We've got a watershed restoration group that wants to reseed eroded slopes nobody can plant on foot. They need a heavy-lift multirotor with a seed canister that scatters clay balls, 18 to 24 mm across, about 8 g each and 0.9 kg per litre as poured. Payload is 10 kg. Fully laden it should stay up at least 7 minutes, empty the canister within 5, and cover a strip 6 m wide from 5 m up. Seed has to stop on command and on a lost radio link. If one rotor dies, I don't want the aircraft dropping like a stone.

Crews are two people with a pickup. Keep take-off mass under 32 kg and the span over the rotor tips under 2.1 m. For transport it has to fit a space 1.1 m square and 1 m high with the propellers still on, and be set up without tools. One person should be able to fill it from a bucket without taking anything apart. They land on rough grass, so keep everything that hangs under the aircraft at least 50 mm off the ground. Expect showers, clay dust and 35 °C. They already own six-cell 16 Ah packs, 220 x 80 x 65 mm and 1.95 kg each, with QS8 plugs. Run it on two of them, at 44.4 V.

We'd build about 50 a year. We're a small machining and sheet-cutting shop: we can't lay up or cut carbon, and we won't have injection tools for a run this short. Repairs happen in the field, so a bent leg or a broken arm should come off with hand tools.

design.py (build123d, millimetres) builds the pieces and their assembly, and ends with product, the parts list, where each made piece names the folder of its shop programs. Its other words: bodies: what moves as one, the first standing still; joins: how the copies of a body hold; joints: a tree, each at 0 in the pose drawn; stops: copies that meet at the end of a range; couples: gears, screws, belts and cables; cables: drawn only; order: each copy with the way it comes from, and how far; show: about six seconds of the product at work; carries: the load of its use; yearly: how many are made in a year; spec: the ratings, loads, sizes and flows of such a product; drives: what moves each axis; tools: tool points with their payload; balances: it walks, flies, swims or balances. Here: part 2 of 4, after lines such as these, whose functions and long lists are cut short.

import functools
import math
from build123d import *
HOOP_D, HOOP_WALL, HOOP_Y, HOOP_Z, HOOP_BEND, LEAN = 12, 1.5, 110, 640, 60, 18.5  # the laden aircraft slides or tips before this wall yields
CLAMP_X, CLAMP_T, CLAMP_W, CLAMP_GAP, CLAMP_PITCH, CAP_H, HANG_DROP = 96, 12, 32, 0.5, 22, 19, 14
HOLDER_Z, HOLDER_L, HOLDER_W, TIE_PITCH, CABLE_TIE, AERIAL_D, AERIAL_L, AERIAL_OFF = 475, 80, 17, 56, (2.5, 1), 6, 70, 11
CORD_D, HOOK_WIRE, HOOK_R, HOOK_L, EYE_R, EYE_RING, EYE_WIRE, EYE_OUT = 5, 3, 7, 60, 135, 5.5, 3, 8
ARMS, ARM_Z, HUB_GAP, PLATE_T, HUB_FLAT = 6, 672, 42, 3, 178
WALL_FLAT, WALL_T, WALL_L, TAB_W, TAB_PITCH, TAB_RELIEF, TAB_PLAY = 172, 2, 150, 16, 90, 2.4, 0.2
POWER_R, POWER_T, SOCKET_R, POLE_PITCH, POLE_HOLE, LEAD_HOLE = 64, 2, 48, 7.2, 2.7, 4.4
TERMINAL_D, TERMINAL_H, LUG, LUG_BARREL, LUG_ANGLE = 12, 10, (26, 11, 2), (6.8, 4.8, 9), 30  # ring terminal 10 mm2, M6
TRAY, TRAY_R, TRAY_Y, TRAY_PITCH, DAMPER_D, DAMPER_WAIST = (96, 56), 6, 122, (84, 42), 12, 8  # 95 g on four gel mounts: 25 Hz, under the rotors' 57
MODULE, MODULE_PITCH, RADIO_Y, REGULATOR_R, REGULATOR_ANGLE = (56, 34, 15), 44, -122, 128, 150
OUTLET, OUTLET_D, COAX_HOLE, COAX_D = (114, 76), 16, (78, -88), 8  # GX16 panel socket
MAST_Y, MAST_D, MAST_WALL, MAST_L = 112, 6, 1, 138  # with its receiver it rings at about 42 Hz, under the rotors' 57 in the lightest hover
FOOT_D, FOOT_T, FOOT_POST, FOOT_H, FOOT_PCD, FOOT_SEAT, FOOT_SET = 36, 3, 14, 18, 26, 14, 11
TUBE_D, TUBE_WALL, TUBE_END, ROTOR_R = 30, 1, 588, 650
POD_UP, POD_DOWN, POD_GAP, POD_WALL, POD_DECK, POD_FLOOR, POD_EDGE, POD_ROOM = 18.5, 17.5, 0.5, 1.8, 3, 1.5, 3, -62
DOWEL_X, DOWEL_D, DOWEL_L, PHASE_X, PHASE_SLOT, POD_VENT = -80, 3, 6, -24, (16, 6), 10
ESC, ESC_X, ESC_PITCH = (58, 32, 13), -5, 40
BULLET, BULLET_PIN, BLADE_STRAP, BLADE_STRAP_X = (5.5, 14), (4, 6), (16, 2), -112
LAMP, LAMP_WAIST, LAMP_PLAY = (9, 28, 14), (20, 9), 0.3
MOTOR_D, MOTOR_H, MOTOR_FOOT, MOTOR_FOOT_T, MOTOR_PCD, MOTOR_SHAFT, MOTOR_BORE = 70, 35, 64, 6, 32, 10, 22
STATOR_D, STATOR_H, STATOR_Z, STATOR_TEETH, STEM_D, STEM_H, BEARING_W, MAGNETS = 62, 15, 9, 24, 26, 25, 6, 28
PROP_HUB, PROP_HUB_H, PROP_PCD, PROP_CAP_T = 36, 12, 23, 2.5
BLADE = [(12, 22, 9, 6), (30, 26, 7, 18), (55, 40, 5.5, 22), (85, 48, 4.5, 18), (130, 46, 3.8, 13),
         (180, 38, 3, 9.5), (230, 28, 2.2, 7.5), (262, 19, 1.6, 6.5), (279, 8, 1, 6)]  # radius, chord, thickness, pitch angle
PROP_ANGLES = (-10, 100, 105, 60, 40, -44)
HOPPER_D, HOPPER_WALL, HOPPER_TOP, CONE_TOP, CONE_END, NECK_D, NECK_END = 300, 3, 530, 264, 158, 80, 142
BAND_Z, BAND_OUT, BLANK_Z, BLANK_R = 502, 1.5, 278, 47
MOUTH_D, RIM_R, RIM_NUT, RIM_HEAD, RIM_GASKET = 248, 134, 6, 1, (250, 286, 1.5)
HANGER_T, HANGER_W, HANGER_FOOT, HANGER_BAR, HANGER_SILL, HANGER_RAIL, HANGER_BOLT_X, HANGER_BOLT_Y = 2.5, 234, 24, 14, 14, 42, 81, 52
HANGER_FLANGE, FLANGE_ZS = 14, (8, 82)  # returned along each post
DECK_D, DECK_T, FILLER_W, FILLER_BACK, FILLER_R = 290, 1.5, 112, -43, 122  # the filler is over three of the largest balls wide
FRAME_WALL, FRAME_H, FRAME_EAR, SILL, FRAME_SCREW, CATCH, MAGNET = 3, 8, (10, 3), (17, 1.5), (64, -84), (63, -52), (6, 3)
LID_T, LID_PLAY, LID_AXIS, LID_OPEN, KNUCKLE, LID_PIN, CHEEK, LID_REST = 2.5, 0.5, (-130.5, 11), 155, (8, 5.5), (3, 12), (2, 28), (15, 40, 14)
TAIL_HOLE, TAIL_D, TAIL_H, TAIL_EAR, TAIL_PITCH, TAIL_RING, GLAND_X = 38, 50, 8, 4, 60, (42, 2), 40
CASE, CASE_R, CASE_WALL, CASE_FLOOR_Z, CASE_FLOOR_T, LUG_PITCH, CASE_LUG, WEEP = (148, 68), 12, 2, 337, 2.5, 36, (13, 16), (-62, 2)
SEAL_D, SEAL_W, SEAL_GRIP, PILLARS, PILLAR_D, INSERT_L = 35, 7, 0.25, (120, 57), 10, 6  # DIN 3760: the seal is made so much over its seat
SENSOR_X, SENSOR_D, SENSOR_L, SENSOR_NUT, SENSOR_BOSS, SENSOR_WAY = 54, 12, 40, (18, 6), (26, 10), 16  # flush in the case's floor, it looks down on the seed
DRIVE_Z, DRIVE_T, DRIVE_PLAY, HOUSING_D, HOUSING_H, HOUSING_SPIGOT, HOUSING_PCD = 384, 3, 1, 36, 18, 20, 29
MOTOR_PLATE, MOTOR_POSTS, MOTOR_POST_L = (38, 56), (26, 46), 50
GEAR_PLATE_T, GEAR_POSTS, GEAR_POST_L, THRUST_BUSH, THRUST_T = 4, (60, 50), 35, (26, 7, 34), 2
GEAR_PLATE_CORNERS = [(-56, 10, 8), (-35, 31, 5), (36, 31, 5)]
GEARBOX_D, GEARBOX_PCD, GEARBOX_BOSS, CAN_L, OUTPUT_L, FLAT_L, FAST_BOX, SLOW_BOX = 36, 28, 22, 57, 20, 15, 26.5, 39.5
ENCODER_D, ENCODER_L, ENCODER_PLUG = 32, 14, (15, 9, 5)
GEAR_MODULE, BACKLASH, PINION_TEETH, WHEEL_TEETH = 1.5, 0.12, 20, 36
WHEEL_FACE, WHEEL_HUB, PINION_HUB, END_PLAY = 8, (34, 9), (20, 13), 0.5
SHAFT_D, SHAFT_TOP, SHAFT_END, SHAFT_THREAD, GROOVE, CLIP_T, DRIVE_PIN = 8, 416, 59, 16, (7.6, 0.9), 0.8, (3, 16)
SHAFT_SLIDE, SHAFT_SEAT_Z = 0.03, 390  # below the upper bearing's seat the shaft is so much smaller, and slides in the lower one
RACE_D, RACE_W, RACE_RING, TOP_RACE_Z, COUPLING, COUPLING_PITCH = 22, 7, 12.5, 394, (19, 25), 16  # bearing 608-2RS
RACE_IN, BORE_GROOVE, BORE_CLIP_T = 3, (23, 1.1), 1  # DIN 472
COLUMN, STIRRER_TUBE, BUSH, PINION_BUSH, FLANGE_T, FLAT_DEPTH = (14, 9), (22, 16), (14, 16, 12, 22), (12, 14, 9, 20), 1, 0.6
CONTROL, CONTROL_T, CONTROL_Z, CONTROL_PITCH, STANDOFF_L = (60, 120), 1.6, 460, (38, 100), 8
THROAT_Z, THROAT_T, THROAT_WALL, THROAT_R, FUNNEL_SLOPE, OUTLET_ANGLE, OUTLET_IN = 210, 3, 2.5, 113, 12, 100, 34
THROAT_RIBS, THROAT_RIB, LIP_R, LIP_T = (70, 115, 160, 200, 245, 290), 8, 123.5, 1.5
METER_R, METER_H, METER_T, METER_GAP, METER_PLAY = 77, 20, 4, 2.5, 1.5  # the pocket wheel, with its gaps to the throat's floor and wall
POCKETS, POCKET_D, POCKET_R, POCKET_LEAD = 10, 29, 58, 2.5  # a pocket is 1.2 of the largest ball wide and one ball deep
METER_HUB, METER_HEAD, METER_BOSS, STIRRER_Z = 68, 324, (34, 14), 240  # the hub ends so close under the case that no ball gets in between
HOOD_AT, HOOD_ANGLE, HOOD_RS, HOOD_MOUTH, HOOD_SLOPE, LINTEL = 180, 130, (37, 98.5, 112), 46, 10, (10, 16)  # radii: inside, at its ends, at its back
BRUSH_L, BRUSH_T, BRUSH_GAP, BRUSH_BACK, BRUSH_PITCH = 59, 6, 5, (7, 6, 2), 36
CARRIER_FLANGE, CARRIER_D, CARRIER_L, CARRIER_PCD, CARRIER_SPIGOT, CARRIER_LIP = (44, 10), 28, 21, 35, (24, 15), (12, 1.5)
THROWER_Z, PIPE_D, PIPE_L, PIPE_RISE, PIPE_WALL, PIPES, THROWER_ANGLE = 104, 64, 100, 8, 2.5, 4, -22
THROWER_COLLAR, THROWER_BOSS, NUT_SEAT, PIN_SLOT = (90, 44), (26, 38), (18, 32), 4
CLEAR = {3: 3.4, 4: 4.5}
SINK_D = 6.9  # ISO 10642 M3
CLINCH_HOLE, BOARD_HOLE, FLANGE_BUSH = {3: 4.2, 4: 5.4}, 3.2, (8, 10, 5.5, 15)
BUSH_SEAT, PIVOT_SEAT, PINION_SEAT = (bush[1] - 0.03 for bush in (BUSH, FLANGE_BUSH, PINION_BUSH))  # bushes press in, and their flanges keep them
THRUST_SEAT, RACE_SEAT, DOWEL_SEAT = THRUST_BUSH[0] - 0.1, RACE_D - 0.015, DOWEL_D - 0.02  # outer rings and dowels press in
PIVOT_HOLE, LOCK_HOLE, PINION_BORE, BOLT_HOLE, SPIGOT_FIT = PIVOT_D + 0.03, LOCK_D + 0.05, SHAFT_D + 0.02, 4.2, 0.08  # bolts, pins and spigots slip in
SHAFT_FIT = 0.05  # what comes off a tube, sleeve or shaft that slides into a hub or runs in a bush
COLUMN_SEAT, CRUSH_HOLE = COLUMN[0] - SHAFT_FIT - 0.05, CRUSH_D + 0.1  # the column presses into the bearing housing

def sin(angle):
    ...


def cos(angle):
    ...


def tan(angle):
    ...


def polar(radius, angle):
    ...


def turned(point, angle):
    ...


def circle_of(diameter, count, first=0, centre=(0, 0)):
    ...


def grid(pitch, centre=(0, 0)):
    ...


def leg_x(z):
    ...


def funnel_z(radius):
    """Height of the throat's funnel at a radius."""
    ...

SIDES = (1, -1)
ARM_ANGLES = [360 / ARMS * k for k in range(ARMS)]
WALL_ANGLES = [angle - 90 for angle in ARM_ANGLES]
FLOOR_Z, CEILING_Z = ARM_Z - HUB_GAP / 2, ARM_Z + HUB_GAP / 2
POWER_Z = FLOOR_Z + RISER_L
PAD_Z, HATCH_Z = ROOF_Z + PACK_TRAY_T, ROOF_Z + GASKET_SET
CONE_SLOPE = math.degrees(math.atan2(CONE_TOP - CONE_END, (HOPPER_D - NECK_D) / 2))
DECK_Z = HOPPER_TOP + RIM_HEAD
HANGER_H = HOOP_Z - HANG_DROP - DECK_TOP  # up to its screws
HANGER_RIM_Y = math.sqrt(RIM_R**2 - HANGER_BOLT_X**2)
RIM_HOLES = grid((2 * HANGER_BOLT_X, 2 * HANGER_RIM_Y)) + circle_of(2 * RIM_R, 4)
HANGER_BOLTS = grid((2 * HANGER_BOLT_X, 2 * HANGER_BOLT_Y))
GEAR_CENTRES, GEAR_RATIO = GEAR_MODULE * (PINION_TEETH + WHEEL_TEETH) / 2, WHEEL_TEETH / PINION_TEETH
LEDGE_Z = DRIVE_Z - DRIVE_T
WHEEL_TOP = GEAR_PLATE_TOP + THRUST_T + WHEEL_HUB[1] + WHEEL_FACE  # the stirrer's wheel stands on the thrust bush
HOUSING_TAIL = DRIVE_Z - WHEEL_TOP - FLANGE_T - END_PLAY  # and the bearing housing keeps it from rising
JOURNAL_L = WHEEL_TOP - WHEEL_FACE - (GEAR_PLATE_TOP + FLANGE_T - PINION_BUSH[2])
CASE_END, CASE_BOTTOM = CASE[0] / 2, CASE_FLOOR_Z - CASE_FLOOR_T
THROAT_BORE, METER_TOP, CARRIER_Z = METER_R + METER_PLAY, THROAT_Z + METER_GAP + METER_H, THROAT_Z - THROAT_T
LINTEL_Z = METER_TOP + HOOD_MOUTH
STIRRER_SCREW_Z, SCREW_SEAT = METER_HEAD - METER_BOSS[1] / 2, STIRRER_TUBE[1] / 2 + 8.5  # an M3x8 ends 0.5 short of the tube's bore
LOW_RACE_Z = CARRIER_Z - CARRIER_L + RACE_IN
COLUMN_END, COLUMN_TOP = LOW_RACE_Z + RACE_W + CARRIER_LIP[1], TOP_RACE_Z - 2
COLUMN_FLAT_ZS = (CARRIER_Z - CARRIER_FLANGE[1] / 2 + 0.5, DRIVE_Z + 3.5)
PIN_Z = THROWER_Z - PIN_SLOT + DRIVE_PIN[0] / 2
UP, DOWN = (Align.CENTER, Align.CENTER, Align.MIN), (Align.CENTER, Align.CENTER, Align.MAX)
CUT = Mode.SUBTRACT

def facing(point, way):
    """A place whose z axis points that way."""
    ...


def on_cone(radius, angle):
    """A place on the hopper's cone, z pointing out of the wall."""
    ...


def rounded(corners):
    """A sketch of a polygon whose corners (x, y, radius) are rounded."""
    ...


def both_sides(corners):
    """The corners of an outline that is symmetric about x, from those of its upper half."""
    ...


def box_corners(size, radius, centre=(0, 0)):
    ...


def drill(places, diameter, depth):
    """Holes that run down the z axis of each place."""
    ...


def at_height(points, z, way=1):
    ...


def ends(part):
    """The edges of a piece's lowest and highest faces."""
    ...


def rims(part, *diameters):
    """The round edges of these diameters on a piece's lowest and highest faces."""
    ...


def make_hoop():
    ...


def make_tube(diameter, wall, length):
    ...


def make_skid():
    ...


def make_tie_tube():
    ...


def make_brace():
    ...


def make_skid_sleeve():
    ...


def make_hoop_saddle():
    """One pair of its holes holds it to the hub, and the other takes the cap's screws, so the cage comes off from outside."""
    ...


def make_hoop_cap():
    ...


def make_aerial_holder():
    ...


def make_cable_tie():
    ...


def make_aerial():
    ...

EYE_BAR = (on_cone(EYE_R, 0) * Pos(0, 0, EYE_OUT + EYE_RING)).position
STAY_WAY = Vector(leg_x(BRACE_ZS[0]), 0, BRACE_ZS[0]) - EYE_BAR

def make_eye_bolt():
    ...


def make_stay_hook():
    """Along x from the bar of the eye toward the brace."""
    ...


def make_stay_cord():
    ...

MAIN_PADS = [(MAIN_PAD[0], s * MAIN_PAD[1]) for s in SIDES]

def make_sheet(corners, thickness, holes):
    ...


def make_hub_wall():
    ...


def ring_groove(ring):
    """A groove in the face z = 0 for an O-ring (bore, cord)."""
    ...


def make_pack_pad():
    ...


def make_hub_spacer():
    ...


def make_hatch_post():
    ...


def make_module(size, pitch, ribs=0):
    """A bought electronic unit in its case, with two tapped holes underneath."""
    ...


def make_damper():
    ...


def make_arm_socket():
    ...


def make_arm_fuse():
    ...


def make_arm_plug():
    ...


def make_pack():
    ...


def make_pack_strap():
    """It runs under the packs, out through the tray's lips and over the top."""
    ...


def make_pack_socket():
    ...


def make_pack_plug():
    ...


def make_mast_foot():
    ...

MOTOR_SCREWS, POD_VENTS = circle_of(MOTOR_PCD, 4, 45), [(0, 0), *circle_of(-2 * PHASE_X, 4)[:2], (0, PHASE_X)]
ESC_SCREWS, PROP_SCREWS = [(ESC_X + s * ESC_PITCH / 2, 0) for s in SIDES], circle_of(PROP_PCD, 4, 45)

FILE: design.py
def make_speed_controller():
    with BuildPart() as controller:
        add(make_module(ESC, ESC_PITCH))
        drill([facing((-ESC[0] / 2, s * POLE_PITCH / 2, ESC[2] / 2), (-1, 0, 0)) for s in SIDES], *BULLET_PIN)
    return controller.part


def make_controller_plug():
    return make_ring(0, (BULLET[0], 0, BULLET[1]), (BULLET_PIN[0], -BULLET_PIN[1], 0))


def make_blade_strap():
    """Wound on the arm in flight. For transport it ties both blade roots to the arm, which holds the propeller parked."""
    return make_ring(TUBE_D, (TUBE_D + 2 * BLADE_STRAP[1], -BLADE_STRAP[0] / 2, BLADE_STRAP[0] / 2))


def make_arm_lamp():
    with BuildPart() as lamp:
        with Locations((LAMP[0] / 2, 0, 0)):
            Box(*LAMP)
        fillet(lamp.faces().sort_by(Axis.X)[-1].edges() + lamp.edges().filter_by(Axis.X), 4)
        with Locations((-POD_WALL / 2, 0, 0)):
            Box(POD_WALL + 0.2, *LAMP_WAIST)
        with Locations((-POD_WALL - 1.1, 0, 0)):
            Box(2, LAMP_WAIST[0] + 3, LAMP[2])
    return lamp.part


def make_motor_base():
    with BuildPart() as base:
        Cylinder(MOTOR_FOOT / 2, MOTOR_FOOT_T, align=UP)
        chamfer(base.edges().sort_by(Axis.Z)[-1], 1.5)
        Cylinder(STEM_D / 2, STEM_H, align=UP)
        drill([(0, 0, STEM_H)], MOTOR_BORE - 3, STEM_H)
        drill([(0, 0, STEM_H)], MOTOR_BORE, BEARING_W)
        drill([facing((0, 0, 0), (0, 0, -1))], MOTOR_BORE, BEARING_W + 3)
        drill(at_height(MOTOR_SCREWS, MOTOR_FOOT_T), 4, MOTOR_FOOT_T)
        drill(at_height(POD_VENTS[1:], MOTOR_FOOT_T), POD_VENT, MOTOR_FOOT_T)
        with BuildSketch():
            with Locations((PHASE_X, 0)):
                SlotOverall(*PHASE_SLOT, rotation=90)
        extrude(amount=MOTOR_FOOT_T, mode=CUT)
    return base.part


def make_motor_stator():
    with BuildPart() as stator:
        with BuildSketch(Plane.XY.offset(STATOR_Z)):
            Circle(STATOR_D / 2)
            with PolarLocations(STATOR_D / 2 - 4, STATOR_TEETH, 180 / STATOR_TEETH):
                Rectangle(12, 1.2, mode=CUT)
            Circle(STEM_D / 2, mode=CUT)
        extrude(amount=STATOR_H)
        with Locations((0, 0, STATOR_Z + STATOR_H / 2)):
            with PolarLocations(STATOR_D / 2 - 6, STATOR_TEETH):
                Box(8, 4, STATOR_H + 4)  # coils
    return stator.part


def make_motor_bearing():
    return make_tube(MOTOR_BORE, (MOTOR_BORE - MOTOR_SHAFT) / 2 - 0.02, BEARING_W)


def make_motor_bell():
    skirt, eave, seat, iron = MOTOR_FOOT_T + 1, MOTOR_H - 6, PROP_HUB / 2, STATOR_D / 2 + 2.3
    with BuildPart() as bell:
        with BuildSketch(Plane.XZ):
            Polygon((0, 1), (7, 1), (7, 2.9), (MOTOR_SHAFT / 2, 2.9), (MOTOR_SHAFT / 2, STEM_H + 0.1), (7, STEM_H + 0.1), (7, eave - 1),
                    (iron, eave - 2), (iron, skirt), (MOTOR_D / 2, skirt), (MOTOR_D / 2, eave), (MOTOR_D / 2 - 2, eave + 2), (seat, MOTOR_H),
                    (MOTOR_SHAFT / 2, MOTOR_H), (MOTOR_SHAFT / 2, MOTOR_H + 6), (0, MOTOR_H + 6), align=None)
        revolve(axis=Axis.Z)
        with Locations((0, 0, STATOR_Z + STATOR_H / 2)):
            with PolarLocations(iron - 0.8, MAGNETS):
                Box(2, 5.5, STATOR_H)
        with BuildSketch(Plane.XY.offset(MOTOR_H)):
            with PolarLocations(MOTOR_D / 2 - 10, 6):
                SlotOverall(19, 9, rotation=90)
        extrude(amount=STEM_H + 1 - MOTOR_H, mode=CUT)
        drill(at_height(PROP_SCREWS, MOTOR_H), 3, 6.5)
    return bell.part


def blade_section(radius, chord, thickness, angle):
    """A cambered section, its nose toward +y."""
    rows = [(-0.55, 0.05, -0.05), (-0.3, 0.42, -0.05), (0, 0.72, -0.1), (0.22, 0.75, -0.25), (0.38, 0.45, -0.28)]  # along the chord, back, face
    outline = [(u, back) for u, back, _ in rows] + [(0.45, 0)] + [(u, face) for u, _, face in rows[::-1]]
    points = [Vector(radius, *turned((u * chord, (v - 0.2) * thickness), angle)) + Vector(0, 0, PROP_HUB_H / 2) for u, v in outline]
    return Face(Wire([Edge.make_spline(points, parameters=list(range(len(points)))), Edge.make_line(points[-1], points[0])]))


@functools.cache
def make_propeller():
    with BuildPart() as propeller:
        blade = loft([blade_section(*row) for row in BLADE], mode=Mode.PRIVATE)
        Cylinder(PROP_HUB / 2, PROP_HUB_H, align=UP)
        with PolarLocations(0, 2):
            add(blade)
        drill([(0, 0, PROP_HUB_H)], MOTOR_SHAFT + 0.1, PROP_HUB_H)
        drill(at_height(PROP_SCREWS, PROP_HUB_H), 3.2, PROP_HUB_H)
    return propeller.part


def make_left_propeller():
    with BuildPart() as propeller:
        mirror(make_propeller(), Plane.XZ)
    return propeller.part


def make_propeller_cap():
    with BuildPart() as cap:
        Cylinder(PROP_HUB / 2 - 1, PROP_CAP_T, align=UP)
        drill(at_height(PROP_SCREWS, PROP_CAP_T), CLEAR[3], PROP_CAP_T)
    return cap.part


# Hopper

def hopper_corners(inset, spare=0):
    """Half section of the hopper's outside, or of its inside; spare draws the neck on past its trim line."""
    shift, wall = inset * tan(45 - CONE_SLOPE / 2), HOPPER_D / 2 - inset
    return [(0, NECK_END - spare, 0), (NECK_D / 2 - inset, NECK_END - spare, 0), (NECK_D / 2 - inset, CONE_END + shift, 8 + inset),
            (wall, CONE_TOP + shift, 18 - inset), (wall, BAND_Z - 4 * BAND_OUT, 8 + inset), (wall + BAND_OUT, BAND_Z, 8 - inset),
            (wall + BAND_OUT, HOPPER_TOP - inset, 8 - inset), (0, HOPPER_TOP - inset, 0)]


EYES = [on_cone(EYE_R, angle) for angle in (0, 180)]
BLANKS = [Location((0, -HOPPER_D / 2, BLANK_Z), (90, 0, 0)), on_cone(BLANK_R, -90)]


def make_hopper():
    with BuildPart() as hopper:
        with BuildSketch(Plane.XZ):
            add(rounded(hopper_corners(0)))
            add(rounded(hopper_corners(HOPPER_WALL, 1)), mode=CUT)
        revolve(axis=Axis.Z)
        drill([(0, 0, HOPPER_TOP)], MOUTH_D, HOPPER_WALL)
        drill(at_height(RIM_HOLES, HOPPER_TOP), RIM_NUT, HOPPER_WALL)
        drill([place * Pos(0, 0, 1) for place in EYES + BLANKS], CLEAR[4], HOPPER_WALL + 2)
    return hopper.part


def make_rim_gasket():
    with BuildPart() as gasket:
        add(make_ring(RIM_GASKET[0], (RIM_GASKET[1], 0, RIM_GASKET[2])))
        drill(at_height(RIM_HOLES, RIM_GASKET[2]), RIM_NUT + 4, RIM_GASKET[2])
    return gasket.part


def hanger_corners(bottom):
    """The hanger's upright frame: a rail between two posts."""
    top, inner = HANGER_H + HANGER_BAR / 2, HANGER_W / 2 - HANGER_BAR
    half = [(HANGER_W / 2, bottom, 0), (HANGER_W / 2, top, 5), (inner, top, 5), (inner, HANGER_RAIL, 4)]
    return half + [(-y, z, r) for y, z, r in half[::-1]]


def hanger_windows():
    size = (HANGER_W / 2 - 1.5 * HANGER_BAR, HANGER_RAIL - HANGER_BAR - HANGER_SILL + 2)
    return [box_corners(size, 3, (s * (HANGER_BAR + size[0]) / 2, HANGER_SILL + size[1] / 2)) for s in SIDES]


HANGER_FOOT_HOLES = [(HANGER_BOLT_X - CLAMP_X, s * y) for y in (HANGER_RIM_Y, HANGER_BOLT_Y, LUG_PITCH / 2) for s in SIDES]


def make_hanger():
    """Its outer face lies on x = 0, and its foot and flanges point to -x."""
    root, side = HANGER_W / 2 - HANGER_T, HANGER_W / 2 + 2 * HANGER_T
    with BuildPart() as hanger:
        with BuildSketch(Plane.XZ):
            add(rounded([(-HANGER_FOOT, 0, 0), (0, 0, 2 * HANGER_T), (0, HANGER_SILL, 0), (-HANGER_T, HANGER_SILL, 0),
                         (-HANGER_T, HANGER_T, HANGER_T), (-HANGER_FOOT, HANGER_T, 0)]))
        extrude(amount=HANGER_W / 2, both=True)
        with BuildSketch(Plane.YZ):
            add(rounded(hanger_corners(2 * HANGER_T)))
            for window in hanger_windows():
                add(rounded(window), mode=CUT)
        extrude(amount=-HANGER_T)
        with BuildSketch(Plane.XY.offset(FLANGE_ZS[0])):
            add(rounded([(0, root, 0), (0, side, 2 * HANGER_T), (-HANGER_FLANGE, side, 0), (-HANGER_FLANGE, side - HANGER_T, 0),
                         (-HANGER_T, side - HANGER_T, HANGER_T), (-HANGER_T, root, 0)]))
            mirror(about=Plane.XZ)
        extrude(amount=FLANGE_ZS[1] - FLANGE_ZS[0])
        drill([facing((0, s * HOOP_Y, HANGER_H), (1, 0, 0)) for s in SIDES], CLEAR[4], HANGER_T)
        drill(at_height(HANGER_FOOT_HOLES, HANGER_T), CLEAR[4], HANGER_T)
    return hanger.part


FRAME_SCREWS, CATCHES = ([(s * x, y) for s in SIDES] for x, y in (FRAME_SCREW, CATCH))
TAIL_SCREWS = [(0, s * TAIL_PITCH / 2) for s in SIDES]
CASE_SCREWS, PILLAR_SCREWS = grid((2 * HANGER_BOLT_X, LUG_PITCH)), grid(PILLARS)
DECK_HOLES = {CLEAR[4]: RIM_HOLES + HANGER_BOLTS + CASE_SCREWS, CLINCH_HOLE[3]: TAIL_SCREWS, CLINCH_HOLE[4]: FRAME_SCREWS, TAIL_HOLE: [(0, 0)], 12.2: [(GLAND_X, 0)]}


def filler_opening():
    with BuildSketch() as opening:
        Circle(FILLER_R)
        with Locations((0, FILLER_BACK)):
            Rectangle(FILLER_W, FILLER_R, align=(Align.CENTER, Align.MAX), mode=Mode.INTERSECT)
        fillet(opening.vertices().group_by(Axis.Y)[-1], 2)
    return opening.sketch


def make_deck():
    with BuildPart() as deck:
        with BuildSketch():
            Circle(DECK_D / 2)
            add(filler_opening(), mode=CUT)
            for diameter, points in DECK_HOLES.items():
                with Locations(*points):
                    Circle(diameter / 2, mode=CUT)
        extrude(amount=DECK_T)
    return deck.part


FRAME_X, FRAME_YS = FILLER_W / 2 + FRAME_WALL, (-FILLER_R - 1 - FRAME_WALL, FILLER_BACK + FRAME_WALL)


def lid_back(along):
    """A point (y, z) on the back of the open lid, so far from its hinge."""
    y, z = turned((along, FRAME_H + LID_T - LID_AXIS[1]), LID_OPEN)
    return LID_AXIS[0] + y, LID_AXIS[1] + z


def make_filler_frame():
    """A coaming round the filler, bedded on the deck in sealant. It carries the lid's hinge, and two rests for the open lid."""
    (front, back), (y, z), knuckle = FRAME_YS, LID_AXIS, KNUCKLE[0] / 2
    with BuildPart() as frame:
        with BuildSketch():
            with Locations((0, (front + back) / 2)):
                Rectangle(2 * FRAME_X, back - front)
            SlotCenterPoint((0, CATCH[1]), CATCH, FRAME_EAR[0])
        extrude(amount=FRAME_H)
        with BuildSketch():
            SlotCenterPoint((0, FRAME_SCREW[1]), FRAME_SCREW, FRAME_EAR[0])
        extrude(amount=FRAME_EAR[1])
        extrude(filler_opening(), amount=FRAME_H, mode=CUT)
        with BuildSketch(Plane.YZ):
            Polygon((front + FRAME_WALL, FRAME_H), (front + FRAME_WALL + SILL[0], SILL[1]), (front + FRAME_WALL + SILL[0], FRAME_H), align=None)
        extrude(amount=FILLER_W / 2, both=True, mode=CUT)
        with BuildSketch(*[Plane.YZ.offset(x) for x in (FRAME_X, -FRAME_X - KNUCKLE[1])]):
            add(rounded([(y - knuckle, 0, 0), (y + 4 * knuckle, 0, 0), (y + 4 * knuckle, FRAME_H, 0), (y + knuckle, z + knuckle, 2), (y - knuckle, z + knuckle, knuckle)]))
            with Locations(LID_AXIS):
                Circle(LID_PIN[0] / 2, mode=CUT)
        extrude(amount=KNUCKLE[1])
        with BuildSketch(*[Plane.YZ.offset(x) for x in (LID_REST[0], -LID_REST[1])]):
            Polygon((front, 0), (front, FRAME_H - 3), (y, FRAME_H - 3), lid_back(knuckle + 2), lid_back(LID_REST[2]), (lid_back(LID_REST[2])[0], 0), align=None)
        extrude(amount=LID_REST[1] - LID_REST[0])
        drill(at_height(FRAME_SCREWS, FRAME_EAR[1]), CLEAR[4], FRAME_EAR[1])
        drill(at_height(CATCHES, FRAME_H), MAGNET[0] + 0.2, MAGNET[1])
    return frame.part


def make_filler_lid():
    """Swung open it is a chute that reaches out beyond the hub's edge. Its cheeks hang in the filler while it is shut."""
    (front, back), half, under = FRAME_YS, FRAME_X - LID_PLAY, Plane.XY.offset(FRAME_H)
    sill, side = front + FRAME_WALL, FILLER_W / 2 - 1
    with BuildPart() as lid:
        with BuildSketch(under):
            with Locations((0, (front + back) / 2)):
                Rectangle(2 * half, back - front)
            with Locations(*[(s * (half - KNUCKLE[1] / 2), front) for s in SIDES]):
                Rectangle(KNUCKLE[1], KNUCKLE[0])
        extrude(amount=LID_T)
        with BuildSketch(under):
            with Locations(*CATCHES):
                Circle(FRAME_EAR[0] / 2)
        extrude(amount=MAGNET[1] + 1.5)
        with BuildSketch(*[Plane.YZ.offset(x) for x in (half - KNUCKLE[1], -half)]):
            with Locations(LID_AXIS):
                Circle(KNUCKLE[0] / 2)
        extrude(amount=KNUCKLE[1])
        with BuildSketch(*[Plane.YZ.offset(x) for x in (side - CHEEK[0], -side)]):
            add(rounded([(sill + 3, FRAME_H, 0), (sill + SILL[0], SILL[1] + 1, 0), (sill + SILL[0] + 6, FRAME_H - CHEEK[1], 5),
                         (FILLER_BACK - 12, FRAME_H - CHEEK[1], 5), (FILLER_BACK - 4, FRAME_H, 0)]))
        extrude(amount=CHEEK[0])
        drill([facing((half, *LID_AXIS), (1, 0, 0))], LID_PIN[0] + 0.3, 2 * half)
        drill(at_height(CATCHES, FRAME_H, -1), MAGNET[0] + 0.2, MAGNET[1])
    return lid.part


def make_tail_cap():
    """Covers the thrower motor's encoder."""
    with BuildPart() as cap:
        Cylinder(TAIL_D / 2, TAIL_H, align=UP)
        fillet(cap.edges().sort_by(Axis.Z)[-1], 3)
        with BuildSketch():
            SlotCenterToCenter(TAIL_PITCH, 8, rotation=90)
        extrude(amount=TAIL_EAR)
        drill([facing((0, 0, 0), (0, 0, -1))], TAIL_HOLE, TAIL_H - 2)
        ring_groove(TAIL_RING)
        drill(at_height(TAIL_SCREWS, TAIL_EAR), CLEAR[3], TAIL_EAR)
    return cap.part


# Spreader drive

CONTROL_SCREWS = grid(CONTROL_PITCH, (0, CONTROL_Z))


def make_drive_case():
    with BuildPart() as case:
        with BuildSketch(Plane.XY.offset(CASE_BOTTOM)):
            RectangleRounded(*[side + 2 * CASE_WALL for side in CASE], CASE_R + CASE_WALL)
        extrude(amount=DECK_Z - CASE_BOTTOM)
        chamfer(case.edges().group_by(Axis.Z)[0], 2)
        with BuildSketch(Plane.XY.offset(DECK_Z)):
            with Locations(*[(0, s * LUG_PITCH / 2) for s in SIDES]):
                SlotCenterToCenter(2 * HANGER_BOLT_X, CASE_LUG[0])  # lugs under the hangers' feet
        extrude(amount=-CASE_LUG[1])
        with BuildSketch(Plane.XY.offset(CASE_FLOOR_Z)):
            RectangleRounded(*CASE, CASE_R)
            with Locations(*PILLAR_SCREWS):
                Rectangle(PILLAR_D, PILLAR_D + 2, mode=CUT)
        extrude(amount=LEDGE_Z - CASE_FLOOR_Z, mode=CUT)
        with BuildSketch(Plane.XY.offset(LEDGE_Z)):
            RectangleRounded(*CASE, CASE_R)
        extrude(amount=DECK_Z - LEDGE_Z, mode=CUT)
        with Locations((0, 0, CASE_BOTTOM)):
            Cylinder(SEAL_D / 2 + 4, SEAL_W + 0.5, align=DOWN)
            Cylinder(SEAL_D / 2, SEAL_W + 0.5, align=DOWN, mode=CUT)
        chamfer(rims(case, SEAL_D), 0.5)
        with Locations((SENSOR_X, 0, CASE_BOTTOM)):
            Cylinder(SENSOR_BOSS[0] / 2, SENSOR_BOSS[1], align=UP)
            Cylinder(SENSOR_D / 2 + 0.2, SENSOR_BOSS[1], align=UP, mode=CUT)
        key_socket(CASE_BOTTOM + SENSOR_NUT[1], SENSOR_NUT[0] + 0.4, SENSOR_NUT[1], SENSOR_X)  # pocket for the sensor's lower nut
        drill([(0, 0, CASE_FLOOR_Z)], STIRRER_TUBE[0] + 4, SEAL_W)
        drill([(WEEP[0], 0, CASE_FLOOR_Z)], WEEP[1], CASE_FLOOR_T)
        drill(at_height(PILLAR_SCREWS, LEDGE_Z), CLEAR[3], LEDGE_Z - CASE_BOTTOM)
        drill(at_height(CASE_SCREWS, DECK_Z), 5, INSERT_L + 4)
        drill([facing((CASE_END + CASE_WALL, y, z), (1, 0, 0)) for y, z in CONTROL_SCREWS], CLEAR[3], CASE_WALL)
    return case.part


def make_level_sensor():
    with BuildPart() as sensor:
        Cylinder(SENSOR_D / 2, SENSOR_L, align=UP)
        chamfer(ends(sensor), 0.5)
        drill([facing((0, 0, 0), (0, 0, -1))], SENSOR_D - 3, 0.5)  # lens
    return sensor.part


HOUSING_SCREWS, GEARBOX_SCREWS = circle_of(HOUSING_PCD, 4, 45), circle_of(GEARBOX_PCD, 4, 45)
STIRRER_MOTOR_SCREWS = circle_of(GEARBOX_PCD, 4, 45, (-GEAR_CENTRES, 0))
DRIVE_HOLES = {CLEAR[3]: HOUSING_SCREWS + STIRRER_MOTOR_SCREWS + grid(MOTOR_POSTS) + grid(GEAR_POSTS), SENSOR_WAY: [(SENSOR_X, 0)],
               HOUSING_SPIGOT: [(0, 0)], GEARBOX_BOSS + 0.1: [(-GEAR_CENTRES, 0)]}
MOTOR_PLATE_HOLES = {CLEAR[3]: GEARBOX_SCREWS + grid(MOTOR_POSTS), GEARBOX_BOSS + 0.1: [(0, 0)]}
GEAR_PLATE_HOLES = {CLEAR[3]: grid(GEAR_POSTS), THRUST_SEAT: [(0, 0)], PINION_SEAT: [(-GEAR_CENTRES, 0)]}


def drive_plate_corners():
    return box_corners([side - 2 * DRIVE_PLAY for side in CASE], CASE_R - DRIVE_PLAY)


def make_drive_plate():
    with BuildPart() as plate:
        add(make_sheet(drive_plate_corners(), DRIVE_T, DRIVE_HOLES))
        drill(at_height(PILLAR_SCREWS, DRIVE_T), 3, DRIVE_T)
        with Locations(*HOUSING_SCREWS):
            Cone(SINK_D / 2, 0, SINK_D / 2, align=UP, mode=CUT)
    return plate.part


COUPLING_Z = SHAFT_TOP + 1  # its middle, at the tip of the motor's shaft


def make_motor_plate():
    return make_sheet(box_corners(MOTOR_PLATE, 5), DRIVE_T, MOTOR_PLATE_HOLES)


def make_gear_plate():
    """Carries the stirrer tube with the pocket wheel, and takes the teeth's side load off the stirrer motor's shaft."""
    return make_sheet(both_sides(GEAR_PLATE_CORNERS), GEAR_PLATE_T, GEAR_PLATE_HOLES)


THRUST_BORE = STIRRER_TUBE[0] + 0.2


def make_thrust_bush():
    outside, length, flange = THRUST_BUSH
    with BuildPart() as bush:
        Cylinder(outside / 2, length - THRUST_T, align=DOWN)
        Cylinder(flange / 2, THRUST_T, align=UP)
        Hole(THRUST_BORE / 2)
        chamfer(rims(bush, outside, THRUST_BORE), 0.4)
    return bush.part


def make_bearing_housing():
    with BuildPart() as housing:
        Cylinder(HOUSING_D / 2, HOUSING_H, align=UP)
        Cylinder((HOUSING_SPIGOT - SPIGOT_FIT) / 2, HOUSING_TAIL, align=DOWN)
        drill([(0, 0, HOUSING_H)], COLUMN_SEAT, HOUSING_H + HOUSING_TAIL)
        drill([(0, 0, HOUSING_H)], BUSH[1], DRIVE_Z + HOUSING_H - COLUMN_TOP)  # room for the circlip
        drill([(0, 0, HOUSING_H)], RACE_SEAT, DRIVE_Z + HOUSING_H - TOP_RACE_Z)
        chamfer(ends(housing), 0.4)
        drill(at_height(HOUSING_SCREWS, HOUSING_H), 3, HOUSING_H)
        drill([facing((0, -HOUSING_D / 2, COLUMN_FLAT_ZS[1] - DRIVE_Z), (0, -1, 0))], 4, HOUSING_D / 2)
    return housing.part


def make_gear_motor(gearbox):
    with BuildPart() as motor:
        Cylinder(GEARBOX_D / 2, gearbox, align=DOWN)
        chamfer(ends(motor), 0.4)
        Cylinder(GEARBOX_D / 2 - 0.6, gearbox + CAN_L, align=DOWN)
        fillet(motor.edges().sort_by(Axis.Z)[0], 1)
        Cylinder(ENCODER_D / 2, gearbox + CAN_L + ENCODER_L, align=DOWN)
        with Locations((0, -ENCODER_D / 2, -gearbox - CAN_L - ENCODER_PLUG[2])):
            Box(*ENCODER_PLUG)  # six-way socket, for motor and encoder
        Cylinder(GEARBOX_BOSS / 2, 2.5, align=UP)
        drill(at_height(GEARBOX_SCREWS, 0), 3, 7)
        drill([(0, 0, 2.5)], SHAFT_D + 0.2, 9.5)
    return motor.part


def make_gear_motor_shaft():
    with BuildPart() as shaft:
        with Locations((0, 0, OUTPUT_L)):
            Cylinder(SHAFT_D / 2, OUTPUT_L + 7, align=DOWN)
        chamfer(shaft.edges().sort_by(Axis.Z)[-1], 0.4)
        with Locations((0, SHAFT_D - 1, OUTPUT_L)):
            Box(SHAFT_D, SHAFT_D, FLAT_L, align=DOWN, mode=CUT)
    return shaft.part


def gear_outline(teeth):
    """A sketch of involute teeth at 20 degrees, one of them on +x."""
    pitch = GEAR_MODULE * teeth / 2
    base, root, tip = pitch * cos(20), pitch - 1.25 * GEAR_MODULE, pitch + GEAR_MODULE

    def half_angle(radius):
        roll = math.acos(min(base / radius, 1))
        return math.degrees((math.pi * GEAR_MODULE / 2 - BACKLASH) / (2 * pitch) + tan(20) - math.radians(20) - math.tan(roll) + roll)

    radii = [root + (tip - root) * k / 6 for k in range(7)]
    with BuildSketch() as gear:
        with BuildLine():
            for middle in (360 * k / teeth for k in range(teeth)):
                rising, falling = ([polar(r, middle + s * half_angle(r)) for r in radii] for s in (-1, 1))
                Spline(*rising)
                ThreePointArc(rising[-1], polar(tip, middle), falling[-1])
                Spline(*falling[::-1])
                ThreePointArc(falling[0], polar(root, middle + 180 / teeth), polar(root, middle + 360 / teeth - half_angle(root)))
        make_face()
    return gear.sketch


def make_hub_gear(teeth, face, hub, bore):
    """A spur gear with its hub up, and a set screw from -y."""
    with BuildPart() as gear:
        extrude(gear_outline(teeth), amount=face)
        Cylinder(hub[0] / 2, face + hub[1], align=UP)
        drill([(0, 0, face + hub[1])], bore, face + hub[1])
        chamfer([edge for edge in rims(gear, bore, hub[0]) if edge.center().Z > face], 0.4)
        drill([facing((0, -hub[0] / 2, face + hub[1] / 2), (0, -1, 0))], 4, hub[0] / 2)
    return gear.part


def make_stirrer_wheel():
    return make_hub_gear(WHEEL_TEETH, WHEEL_FACE, WHEEL_HUB, STIRRER_TUBE[0])


def make_stirrer_pinion():
    with BuildPart() as pinion:
        add(make_hub_gear(PINION_TEETH, WHEEL_FACE, PINION_HUB, PINION_BORE))
        Cylinder((PINION_BUSH[0] - SHAFT_FIT) / 2, JOURNAL_L, align=DOWN)
        chamfer(pinion.edges().sort_by(Axis.Z)[0], 0.4)
        drill([(0, 0, 0)], PINION_BORE, JOURNAL_L)
    return pinion.part


STIRRER_FLAT_Z = WHEEL_TOP - WHEEL_FACE - WHEEL_HUB[1] / 2
SET_FLAT = 6


def make_drive_tube(size, bore, start, end, flat_zs):
    """A tube with flats for set screws."""
    with BuildPart() as tube:
        with Locations((0, 0, start)):
            add(make_tube(size[0] - SHAFT_FIT, (size[0] - SHAFT_FIT - bore) / 2, end - start))
        chamfer(ends(tube), 0.4)
        with Locations(*[(0, FLAT_DEPTH - size[0], z) for z in flat_zs]):
            Box(size[0], size[0], SET_FLAT, mode=CUT)
    return tube.part


def make_column():
    """Stands still between thrower shaft and stirrer tube. It hangs the throat and the lower bearing from the drive, in line with the upper one."""
    return make_drive_tube(COLUMN, COLUMN[1], COLUMN_END, COLUMN_TOP, COLUMN_FLAT_ZS)


def make_stirrer_tube():
    with BuildPart() as tube:
        add(make_drive_tube(STIRRER_TUBE, BUSH_SEAT, STIRRER_Z, WHEEL_TOP, [STIRRER_FLAT_Z]))
        drill([facing((STIRRER_TUBE[0] / 2, 0, STIRRER_SCREW_Z), (1, 0, 0))], 3, STIRRER_TUBE[0])
    return tube.part


GROOVE_ZS = (TOP_RACE_Z - GROOVE[1], TOP_RACE_Z + RACE_W)
SHAFT_FLAT_Z = COUPLING_Z - COUPLING_PITCH / 2


def make_thrower_shaft():
    with BuildPart() as shaft:
        with Locations((0, 0, SHAFT_END)):
            Cylinder(SHAFT_D / 2, SHAFT_TOP - SHAFT_END, align=UP)
        chamfer(ends(shaft), 0.8)
        with Locations((0, 0, SHAFT_END + SHAFT_THREAD)):
            add(make_tube(2 * SHAFT_D, (SHAFT_D + SHAFT_SLIDE) / 2, SHAFT_SEAT_Z - SHAFT_END - SHAFT_THREAD), mode=CUT)
        with Locations(*[(0, 0, z) for z in GROOVE_ZS]):
            add(make_tube(2 * SHAFT_D, SHAFT_D - GROOVE[0] / 2, GROOVE[1]), mode=CUT)  # DIN 471
        with Locations((0, FLAT_DEPTH - SHAFT_D, SHAFT_FLAT_Z)):
            Box(SHAFT_D, SHAFT_D, SET_FLAT, mode=CUT)
        drill([facing((0, SHAFT_D / 2, PIN_Z), (0, 1, 0))], DRIVE_PIN[0], SHAFT_D)
    return shaft.part


def make_coupling():
    with BuildPart() as coupling:
        Cylinder(COUPLING[0] / 2, COUPLING[1])
        Cylinder(SHAFT_D / 2 + 0.01, COUPLING[1], mode=CUT)
        chamfer(ends(coupling), 0.4)
        with Locations(*[Location((s * COUPLING[0] / 4, 0, s * 1.5)) for s in SIDES]):
            Box(COUPLING[0], COUPLING[0], 0.6, mode=CUT)  # the cuts that let it bend
        drill([facing((0, -COUPLING[0] / 2, s * COUPLING_PITCH / 2), (0, -1, 0)) for s in SIDES], 4, COUPLING[0] / 2)
    return coupling.part


def make_control_board():
    return make_sheet(box_corners(CONTROL, 0), CONTROL_T, {BOARD_HOLE: grid(CONTROL_PITCH)})



def sector(radii, angle, middle, corner):
    """A sketch of a ring's sector with rounded corners."""
    inner, outer = ([polar(radius, middle + k * angle / 2) for k in (-1, 0, 1)] for radius in radii)
    with BuildSketch() as sketch:
        with BuildLine():
            ThreePointArc(*outer)
            Line(outer[-1], inner[-1])
            ThreePointArc(*inner[::-1])
            Line(inner[0], outer[0])
        make_face()
        fillet(sketch.vertices(), corner)
    return sketch.sketch


CARRIER_SCREWS = circle_of(CARRIER_PCD, 4, 45)
BRUSH_R = HOOD_RS[0] - 0.5 + BRUSH_L / 2  # its middle
BRUSH_HOLES = [(s * BRUSH_PITCH / 2, (BRUSH_BACK[1] + LINTEL[1]) / 2) for s in SIDES]

BRUSHES = [Plane((*polar(BRUSH_R, s * HOOD_ANGLE / 2), LINTEL_Z), x_dir=(*polar(-s, s * HOOD_ANGLE / 2), 0), z_dir=(*polar(s, s * HOOD_ANGLE / 2 + 90), 0)).location
           for s in SIDES]  # on the hood's end faces, y up


def hood_plan(inset=0, short=0):
    """The hood from above, less a wall at its back and a lintel at each end. Its back bulges, so that balls roll round it to the wheel."""
    tip = (short / sin(HOOD_ANGLE / 2), 0)
    with BuildSketch() as plan:
        with BuildLine():
            back = ThreePointArc(polar(HOOD_RS[1] - inset, -HOOD_ANGLE / 2), (HOOD_RS[2] - inset, 0), polar(HOOD_RS[1] - inset, HOOD_ANGLE / 2))
            Polyline(back @ 1, (0, 0), back @ 0)
        make_face()
        if short:
            Polygon(tip, *[(tip[0] + x, y) for x, y in (polar(HOPPER_D, s * HOOD_ANGLE / 2) for s in (-1, 1))], align=None, mode=Mode.INTERSECT)
    return plan.sketch


def make_throat_plate():
    """A funnel, a well for the pocket wheel with one outlet on +x, and a hood over the outlet.
    The hood's mouths are two balls high and over two wide, so that no chain of balls wedges in them."""
    wall, eave = THROAT_BORE + THROAT_WALL, Vector(*polar(HOOD_RS[0], HOOD_ANGLE / 2), LINTEL_Z + LINTEL[1])
    roof = Plane(eave, z_dir=(-sin(HOOD_SLOPE), 0, cos(HOOD_SLOPE)))
    with BuildPart() as room:
        with BuildSketch(Plane.XY.offset(METER_TOP)):
            add(hood_plan(THROAT_WALL, LINTEL[0]))
        extrude(amount=2 * HOOD_MOUTH)
        split(bisect_by=roof.offset(-THROAT_T), keep=Keep.BOTTOM)
    with BuildPart() as plate:
        with BuildSketch(Plane.XY.offset(METER_TOP)):
            add(hood_plan())
            Circle(HOOD_RS[0], mode=CUT)
        extrude(amount=2 * HOOD_MOUTH)
        split(bisect_by=roof, keep=Keep.BOTTOM)
        add(room.part, mode=CUT)
        with BuildSketch(Plane.XY.offset(METER_TOP)):
            add(hood_plan(THROAT_WALL))
        extrude(amount=HOOD_MOUTH, mode=CUT)
        with BuildSketch(Plane.XZ):
            Polygon((wall, THROAT_Z), (THROAT_R, THROAT_Z), (THROAT_R, funnel_z(THROAT_R) - 1), (wall, funnel_z(wall) - 1), align=None)
        revolve(axis=Axis.Z, mode=CUT)  # the hood's wall stands on the funnel
        with BuildSketch(Plane.XZ):
            Polygon((CARRIER_SPIGOT[0] / 2 + 0.15, CARRIER_Z), (wall - 1.5, CARRIER_Z), (wall, CARRIER_Z + 1.5), (wall, funnel_z(wall) - THROAT_T),
                    (THROAT_R, funnel_z(THROAT_R) - THROAT_T), (THROAT_R, funnel_z(THROAT_R)), (THROAT_BORE, funnel_z(THROAT_BORE)), (THROAT_BORE, THROAT_Z),
                    (CARRIER_SPIGOT[0] / 2 + 0.15, THROAT_Z), align=None)
        revolve(axis=Axis.Z)
        with BuildSketch(*[Plane.XZ.rotated((0, 0, angle)) for angle in THROAT_RIBS]):
            Polygon((CARRIER_FLANGE[0] / 2 + 0.5, CARRIER_Z - THROAT_RIB), (POCKET_R - THROAT_RIB, CARRIER_Z - THROAT_RIB), (METER_R, CARRIER_Z),
                    (CARRIER_FLANGE[0] / 2 + 0.5, CARRIER_Z), align=None)
        extrude(amount=THROAT_WALL / 2, both=True)
        with BuildSketch(Plane.XY.offset(CARRIER_Z)):
            add(sector((OUTLET_IN, METER_R), OUTLET_ANGLE, 0, 6))
        extrude(amount=THROAT_T, mode=CUT)
        drill(at_height(CARRIER_SCREWS, THROAT_Z), CLEAR[3], THROAT_T)
        drill([place * Pos(point) for place in BRUSHES for point in BRUSH_HOLES], 4, INSERT_L + 2)
    return plate.part


def make_throat_seal():
    """Carries the funnel on to the hopper's cone, and yields to the moulding's stray."""
    with BuildPart() as seal:
        with BuildSketch(Plane.XZ):
            Polygon((THROAT_R, funnel_z(THROAT_R) - THROAT_T), (LIP_R, funnel_z(LIP_R) - LIP_T), (LIP_R, funnel_z(LIP_R)), (THROAT_R, funnel_z(THROAT_R)), align=None)
        revolve(axis=Axis.Z)
    return seal.part


def make_brush():
    """Wipes the spare balls off the pockets, and lets a caught one pass."""
    deep, high, flange = BRUSH_BACK
    edge, tips = (deep - BRUSH_T) / 2, BRUSH_GAP - HOOD_MOUTH
    with BuildPart() as brush:
        with BuildSketch(Plane.YZ):
            Polygon((LINTEL[1], 0), (LINTEL[1], flange), (high, flange), (high, deep), (0, deep), (0, deep - edge), (tips, deep - edge),
                    (tips, edge), (0, edge), (0, 0), align=None)
        extrude(amount=BRUSH_L / 2, both=True)
        drill(at_height(BRUSH_HOLES, flange), CLEAR[3], flange)
    return brush.part


def make_bearing_carrier():
    """The top of its flange lies on z = 0."""
    with BuildPart() as carrier:
        Cylinder(CARRIER_SPIGOT[0] / 2, CARRIER_SPIGOT[1], align=UP)
        Cylinder(CARRIER_FLANGE[0] / 2, CARRIER_FLANGE[1], align=DOWN)
        Cylinder(CARRIER_D / 2, CARRIER_L, align=DOWN)
        Hole(CARRIER_LIP[0] / 2)
        drill([(0, 0, CARRIER_SPIGOT[1])], COLUMN[0], CARRIER_Z + CARRIER_SPIGOT[1] - COLUMN_END)
        drill([facing((0, 0, -CARRIER_L), (0, 0, -1))], RACE_SEAT, RACE_IN + RACE_W)
        drill([facing((0, 0, -CARRIER_L), (0, 0, -1))], BUSH[1], RACE_IN + RACE_W + 0.5)  # the shoulder touches the outer ring only
        with Locations((0, 0, RACE_IN - CARRIER_L)):
            Cylinder(BORE_GROOVE[0] / 2, BORE_GROOVE[1], align=DOWN, mode=CUT)
        chamfer(ends(carrier), 0.4)
        drill(at_height(CARRIER_SCREWS, 0), 3, CARRIER_FLANGE[1])
        drill([facing((0, -CARRIER_FLANGE[0] / 2, COLUMN_FLAT_ZS[0] - CARRIER_Z), (0, -1, 0))], 4, CARRIER_FLANGE[0] / 2)
    return carrier.part


def make_pocket_wheel():
    """Its pockets meter the seed, and stir the pile from below."""
    hub, boss, bore = METER_HUB / 2, METER_BOSS[0] / 2, STIRRER_TUBE[0] / 2 + 0.1
    sleeve, inside, neck, pockets = bore + THROAT_T, hub - THROAT_WALL, METER_HEAD - METER_BOSS[1], circle_of(2 * POCKET_R, POCKETS)
    with BuildPart() as wheel:
        with BuildSketch(Plane.XZ):
            Polygon((inside, METER_TOP - METER_T), (METER_R, METER_TOP - METER_T), (METER_R, METER_TOP), (hub, METER_TOP), (hub, METER_HEAD),
                    (bore, METER_HEAD), (bore, STIRRER_Z + 1), (bore + 1, STIRRER_Z), (sleeve, STIRRER_Z), (sleeve, neck - THROAT_T), (boss, neck),
                    (boss, METER_HEAD - THROAT_T), (inside, METER_HEAD - THROAT_T), align=None)
        revolve(axis=Axis.Z)
        with BuildSketch(*[Plane.XZ.rotated((0, 0, 45 + 90 * k)) for k in range(4)]):
            Polygon((sleeve - 1, STIRRER_Z + 2), (inside + 1, STIRRER_Z + 2), (inside + 1, neck - THROAT_T), (sleeve - 1, neck - THROAT_T), align=None)
        extrude(amount=THROAT_WALL / 2, both=True)  # webs
        with Locations(*[(x, y, METER_TOP) for x, y in pockets]):
            Cylinder(POCKET_D / 2 + 2, METER_H, align=DOWN)
            Cylinder(POCKET_D / 2, METER_H, align=DOWN, mode=CUT)
            Cone(POCKET_D / 2, POCKET_D / 2 + POCKET_LEAD, POCKET_LEAD, align=DOWN, mode=CUT)
        chamfer(rims(wheel, 2 * bore, METER_HUB), 0.5)
        drill([facing((boss, 0, STIRRER_SCREW_Z), (1, 0, 0))], 3.2, 2 * boss)
        drill([facing((s * hub, 0, STIRRER_SCREW_Z), (s, 0, 0)) for s in SIDES], 7, hub - SCREW_SEAT)
    return wheel.part


def pipe_cross(diameter, length):
    """Four solid pipes that rise from the axis, mitred to each other."""
    with BuildPart() as pipe:
        with BuildSketch(Plane((0, 0, 0), x_dir=(0, 0, 1), z_dir=(1, 0, 0)).rotated((0, -PIPE_RISE, 0)).offset(length)):
            Circle(diameter / 2)
        extrude(amount=-length - diameter / 2)
        with BuildSketch():
            Polygon((0, 0), polar(3 * length, -180 / PIPES), polar(3 * length, 180 / PIPES), align=None)
        extrude(amount=length, both=True, mode=Mode.INTERSECT)
    with BuildPart() as cross:
        with PolarLocations(0, PIPES):
            add(pipe.part)
    return cross.part


def make_thrower():
    boss, low = THROWER_BOSS[0] / 2, -THROWER_BOSS[1]
    with BuildPart() as thrower:
        add(pipe_cross(PIPE_D, PIPE_L))
        with Locations((0, 0, THROWER_COLLAR[1])):
            Cylinder(THROWER_COLLAR[0] / 2, THROWER_COLLAR[1] - 6, align=DOWN)
        drill([(0, 0, THROWER_COLLAR[1])], THROWER_COLLAR[0] - 2 * PIPE_WALL, THROWER_COLLAR[1] - 12)
        add(pipe_cross(PIPE_D - 2 * PIPE_WALL, PIPE_L + 1), mode=CUT)
        with BuildSketch(Plane.XZ):
            Polygon((0, low), (boss - 1.5, low), (boss + 2, low + 8), (DRIVE_PIN[1] / 2 + 0.5, -2 * PIN_SLOT), (DRIVE_PIN[1] / 2 + 0.5, 0), (0, 0), align=None)
        revolve(axis=Axis.Z)
        drill([(0, 0, 0)], SHAFT_D + 0.2, -low)
        drill([(0, 0, -NUT_SEAT[1])], NUT_SEAT[0], -low)
        Box(DRIVE_PIN[0] + 0.2, 2 * boss, 2 * PIN_SLOT, mode=CUT)
    return thrower.part


# Standard parts

def key_socket(top, across, depth, x=0):
    with Locations((x, 0, top)):
        add(Solid.extrude(Face(Wire.make_polygon(circle_of(across / cos(30), 6))), (0, 0, -depth)), mode=CUT)


def make_screw(kind, thread, length):
    """ISO 4762 cap, ISO 7380 button, ISO 10642 countersunk or ISO 4026 set screw."""
    r, tip = thread / 2, 0.12 * thread
    head = {"ISO4762": [(r, 0), (0.75 * thread + 0.5, 0), (0.75 * thread + 0.5, 0.9 * thread), (0.65 * thread + 0.5, thread)],
            "ISO7380": [(r, 0), (0.95 * thread, 0), (0.95 * thread, 0.1 * thread), (0.75 * thread, 0.38 * thread), (0.4 * thread, 0.55 * thread)],
            "ISO10642": [(r, -0.62 * thread), (1.12 * thread, 0)],
            "ISO4026": [(r, 0)]}[kind]
    with BuildPart() as screw:
        with BuildSketch(Plane.XZ):
            Polygon((0, -length), (r - tip, -length), (r, tip - length), *head, (0, head[-1][1]), align=None)
        revolve(axis=Axis.Z)
        key_socket(head[-1][1], (0.75 if kind == "ISO4762" else 0.5 if kind == "ISO4026" else 0.62) * thread, 0.4 * thread)
    return screw.part


def make_nut(thread, across, height, collar=0):
    with BuildPart() as nut:
        with BuildSketch():
            RegularPolygon(across / 2, 6, major_radius=False)
        extrude(amount=height)
        if collar:
            Cylinder(0.47 * across, height + collar, align=UP)
        drill([(0, 0, height + collar)], thread, height + collar)
    return nut.part


def make_ring(bore, *steps):
    """A round part of steps (diameter, from z, to z) about one bore."""
    with BuildPart() as ring:
        for diameter, start, end in steps:
            with Locations((0, 0, start)):
                Cylinder(diameter / 2, end - start, align=UP)
        if bore:
            Hole(bore / 2)
    return ring.part


def make_bush(bore, outside, length, flange):
    return make_ring(bore + 0.04, (outside, FLANGE_T - length, 0), (flange, 0, FLANGE_T))


def make_circlip():
    with BuildPart() as clip:
        with BuildSketch():
            Circle(GROOVE[0] / 2 + 1.4)
            with Locations((0, -GROOVE[0] / 2 - 1)):
                RectangleRounded(6.6, 4, 1)
            Circle(GROOVE[0] / 2, mode=CUT)
            with Locations((0, -GROOVE[0] / 2)):
                Rectangle(1.8, GROOVE[0], mode=CUT)
        extrude(amount=CLIP_T)
    return clip.part


def make_bore_circlip():
    outer = BORE_GROOVE[0] / 2
    with BuildPart() as clip:
        with BuildSketch():
            Circle(outer)
            with Locations((0, -0.5)):
                Circle(outer - 2, mode=CUT)
            with Locations((0, 3.5 - outer)):
                RectangleRounded(12, 3, 1)  # lugs
            with Locations((0, -outer)):
                Rectangle(5.1, outer, mode=CUT)
            Circle(outer, mode=Mode.INTERSECT)
        extrude(amount=BORE_CLIP_T)
    return clip.part


def make_shaft_seal():
    lip, outside = STIRRER_TUBE[0] / 2 - SEAL_GRIP, (SEAL_D + SEAL_GRIP) / 2
    with BuildPart() as seal:
        with BuildSketch(Plane.XZ):
            Polygon((STIRRER_TUBE[0] / 2 + 1, 0), (outside, 0), (outside, SEAL_W), (outside - 2, SEAL_W), (outside - 2, 2),
                    (STIRRER_TUBE[0] / 2 + 2, 2), (STIRRER_TUBE[0] / 2 + 2, 6), (lip, 5.5), (lip, 4.5), align=None)
        revolve(axis=Axis.Z)
    return seal.part


def make_o_ring(bore, cord):
    with BuildPart() as ring:
        Torus((bore + cord) / 2, cord / 2)
    return ring.part


def make_spring_pin(diameter, length):
    return make_ring(diameter - 1.2, (diameter, -length, 0))


def make_grommet(hole, bore, lip=1.5):
    return make_ring(bore, (hole + 2 * lip, -1.5, 0), (hole, 0, PLATE_T), (hole + 2 * lip, PLATE_T, PLATE_T + 1.5))


def make_gland():
    with BuildPart() as gland:
        add(make_nut(6.5, 15, 3.5))
        add(make_ring(6.5, (12, -8, 17), (16.7, 5.5, 22)))
        chamfer(gland.edges().group_by(Axis.Z)[-1].sort_by(SortBy.RADIUS)[-1], 2.5)
    return gland.part


# Places

FLIP = Rot(180, 0, 0)
SEAT, NECK_SEAT = 0.05, 0.1  # a flat washer or nut stands so far off the hopper's hollow wall


def raised(points, z, way=1):
    """Upright places at a height, or upside down."""
    return [Location((x, y, z), (90 - 90 * way, 0, 0)) for x, y in points]


def on_leg(side, y, z):
    """A place on a leg's axis, z pointing up the leg and x outward."""
    return Pos(side * leg_x(z), y, z) * Rot(0, -side * LEAN, 0) * Rot(0, 0, 90 - 90 * side)


def across(x, y, z):
    """A place on a side face, z pointing away from the plane y = 0."""
    return Location((x, y, z), (-math.copysign(90, y), 0, 0))


def clamp_place(x, y, length, way):
    return Plane((x - length / 2, y, HOOP_Z), x_dir=(0, way, 0), z_dir=(1, 0, 0)).location


HOLDERS = [on_leg(s, -HOOP_Y, HOLDER_Z) for s in SIDES]
AERIALS = [place * Pos(AERIAL_OFF, 0, HOLDER_L / 2) for place in HOLDERS]
STAYS = [Rot(0, 0, angle) * Pos(EYE_BAR) * Rot(0, -math.degrees(math.atan2(STAY_WAY.Z, STAY_WAY.X)), 0) for angle in (0, 180)]
WALLS = [Rot(0, 0, angle) * Plane((WALL_FLAT - WALL_T / 2, 0, ARM_Z), x_dir=(0, 1, 0), z_dir=(1, 0, 0)).location for angle in WALL_ANGLES]
TRAY_Z, FOOT_Z = FLOOR_Z + DAMPER_D, HATCH_Z + PLATE_T
PUCK_Z = FOOT_Z + MAST_L + 2 * (FOOT_H - FOOT_SEAT)
FEET = raised([(0, MAST_Y)], FOOT_Z) + raised([(0, MAST_Y)], PUCK_Z, -1)
LUGS = [Location((x, y, POWER_Z + POWER_T + TERMINAL_H), math.copysign(LUG_ANGLE, y)) for x, y in MAIN_PADS]
REGULATOR = Rot(0, 0, REGULATOR_ANGLE) * Location((REGULATOR_R, 0, FLOOR_Z), 90)
OUTLET_PLACE = Pos(*OUTLET, FLOOR_Z) * FLIP
ROOTS = [Location((0, 0, ARM_Z), angle) for angle in ARM_ANGLES]
PODS = [root * Pos(ROTOR_R, 0, 0) for root in ROOTS]
MOTORS = [pod * Pos(0, 0, POD_UP) for pod in PODS]
BELLS = [motor * Rot(0, 0, blade - angle) for motor, blade, angle in zip(MOTORS, PROP_ANGLES, ARM_ANGLES)]
SOCKETS = [Rot(0, 0, angle) * Pos(SOCKET_R, 0, POWER_Z + POWER_T) for angle in ARM_ANGLES]
THROAT = Rot(0, 0, HOOD_AT)
MOTOR_PLATE_Z = DRIVE_Z + MOTOR_POST_L
THROWER_MOTOR = Pos(0, 0, MOTOR_PLATE_Z + DRIVE_T) * FLIP
STIRRER_MOTOR = Pos(-GEAR_CENTRES, 0, DRIVE_Z) * FLIP
STIRRER_BODY = STIRRER_MOTOR * Rot(0, 0, 180)
PINION = Location((-GEAR_CENTRES, 0, WHEEL_TOP - WHEEL_FACE), 180 / PINION_TEETH)
CONTROL_PLACE = Plane((CASE_END - STANDOFF_L, 0, CONTROL_Z), x_dir=(0, -1, 0), z_dir=(-1, 0, 0)).location
THROWER = Location((0, 0, 0), THROWER_ANGLE)
RACE_ZS = (TOP_RACE_Z, LOW_RACE_Z)
SET_L, WASHER_T = 6, 0.8
SET_SCREWS = [THROWER * across(0, FLAT_DEPTH - SHAFT_D / 2 - SET_L, SHAFT_FLAT_Z),
              THROWER * across(0, 1 - SHAFT_D / 2 - SET_L, COUPLING_Z + COUPLING_PITCH / 2),
              PINION * across(0, 1 - SHAFT_D / 2 - SET_L, WHEEL_FACE + PINION_HUB[1] / 2),
              across(0, FLAT_DEPTH - STIRRER_TUBE[0] / 2 - SET_L, STIRRER_FLAT_Z),
              *[across(0, FLAT_DEPTH - COLUMN[0] / 2 - SET_L, z) for z in COLUMN_FLAT_ZS]]
BOSS_SCREWS = [facing((s * SCREW_SEAT, 0, STIRRER_SCREW_Z), (s, 0, 0)) for s in SIDES]
BRUSH_SCREWS = [THROAT * place * Pos(point) for place in BRUSHES for point in BRUSH_HOLES]
NUT_Z = THROWER_Z - NUT_SEAT[1] - 1.6

if __name__ == "__main__":
    hoop, skid, tie_tube, brace, sleeve = make_hoop(), make_skid(), make_tie_tube(), make_brace(), make_skid_sleeve()
    saddle, hoop_cap, holder, aerial = make_hoop_saddle(), make_hoop_cap(), make_aerial_holder(), make_aerial()
    eye_bolt, hook, cord, hanger, cable_tie = make_eye_bolt(), make_stay_hook(), make_stay_cord(), make_hanger(), make_cable_tie()
    wall, spacer, post, damper, pad = make_hub_wall(), make_hub_spacer(), make_hatch_post(), make_damper(), make_pack_pad()
    pack, strap, pack_socket, pack_plug, foot = make_pack(), make_pack_strap(), make_pack_socket(), make_pack_plug(), make_mast_foot()
    arm_socket, arm_fuse, arm_plug, module = make_arm_socket(), make_arm_fuse(), make_arm_plug(), make_module(MODULE, MODULE_PITCH, 5)
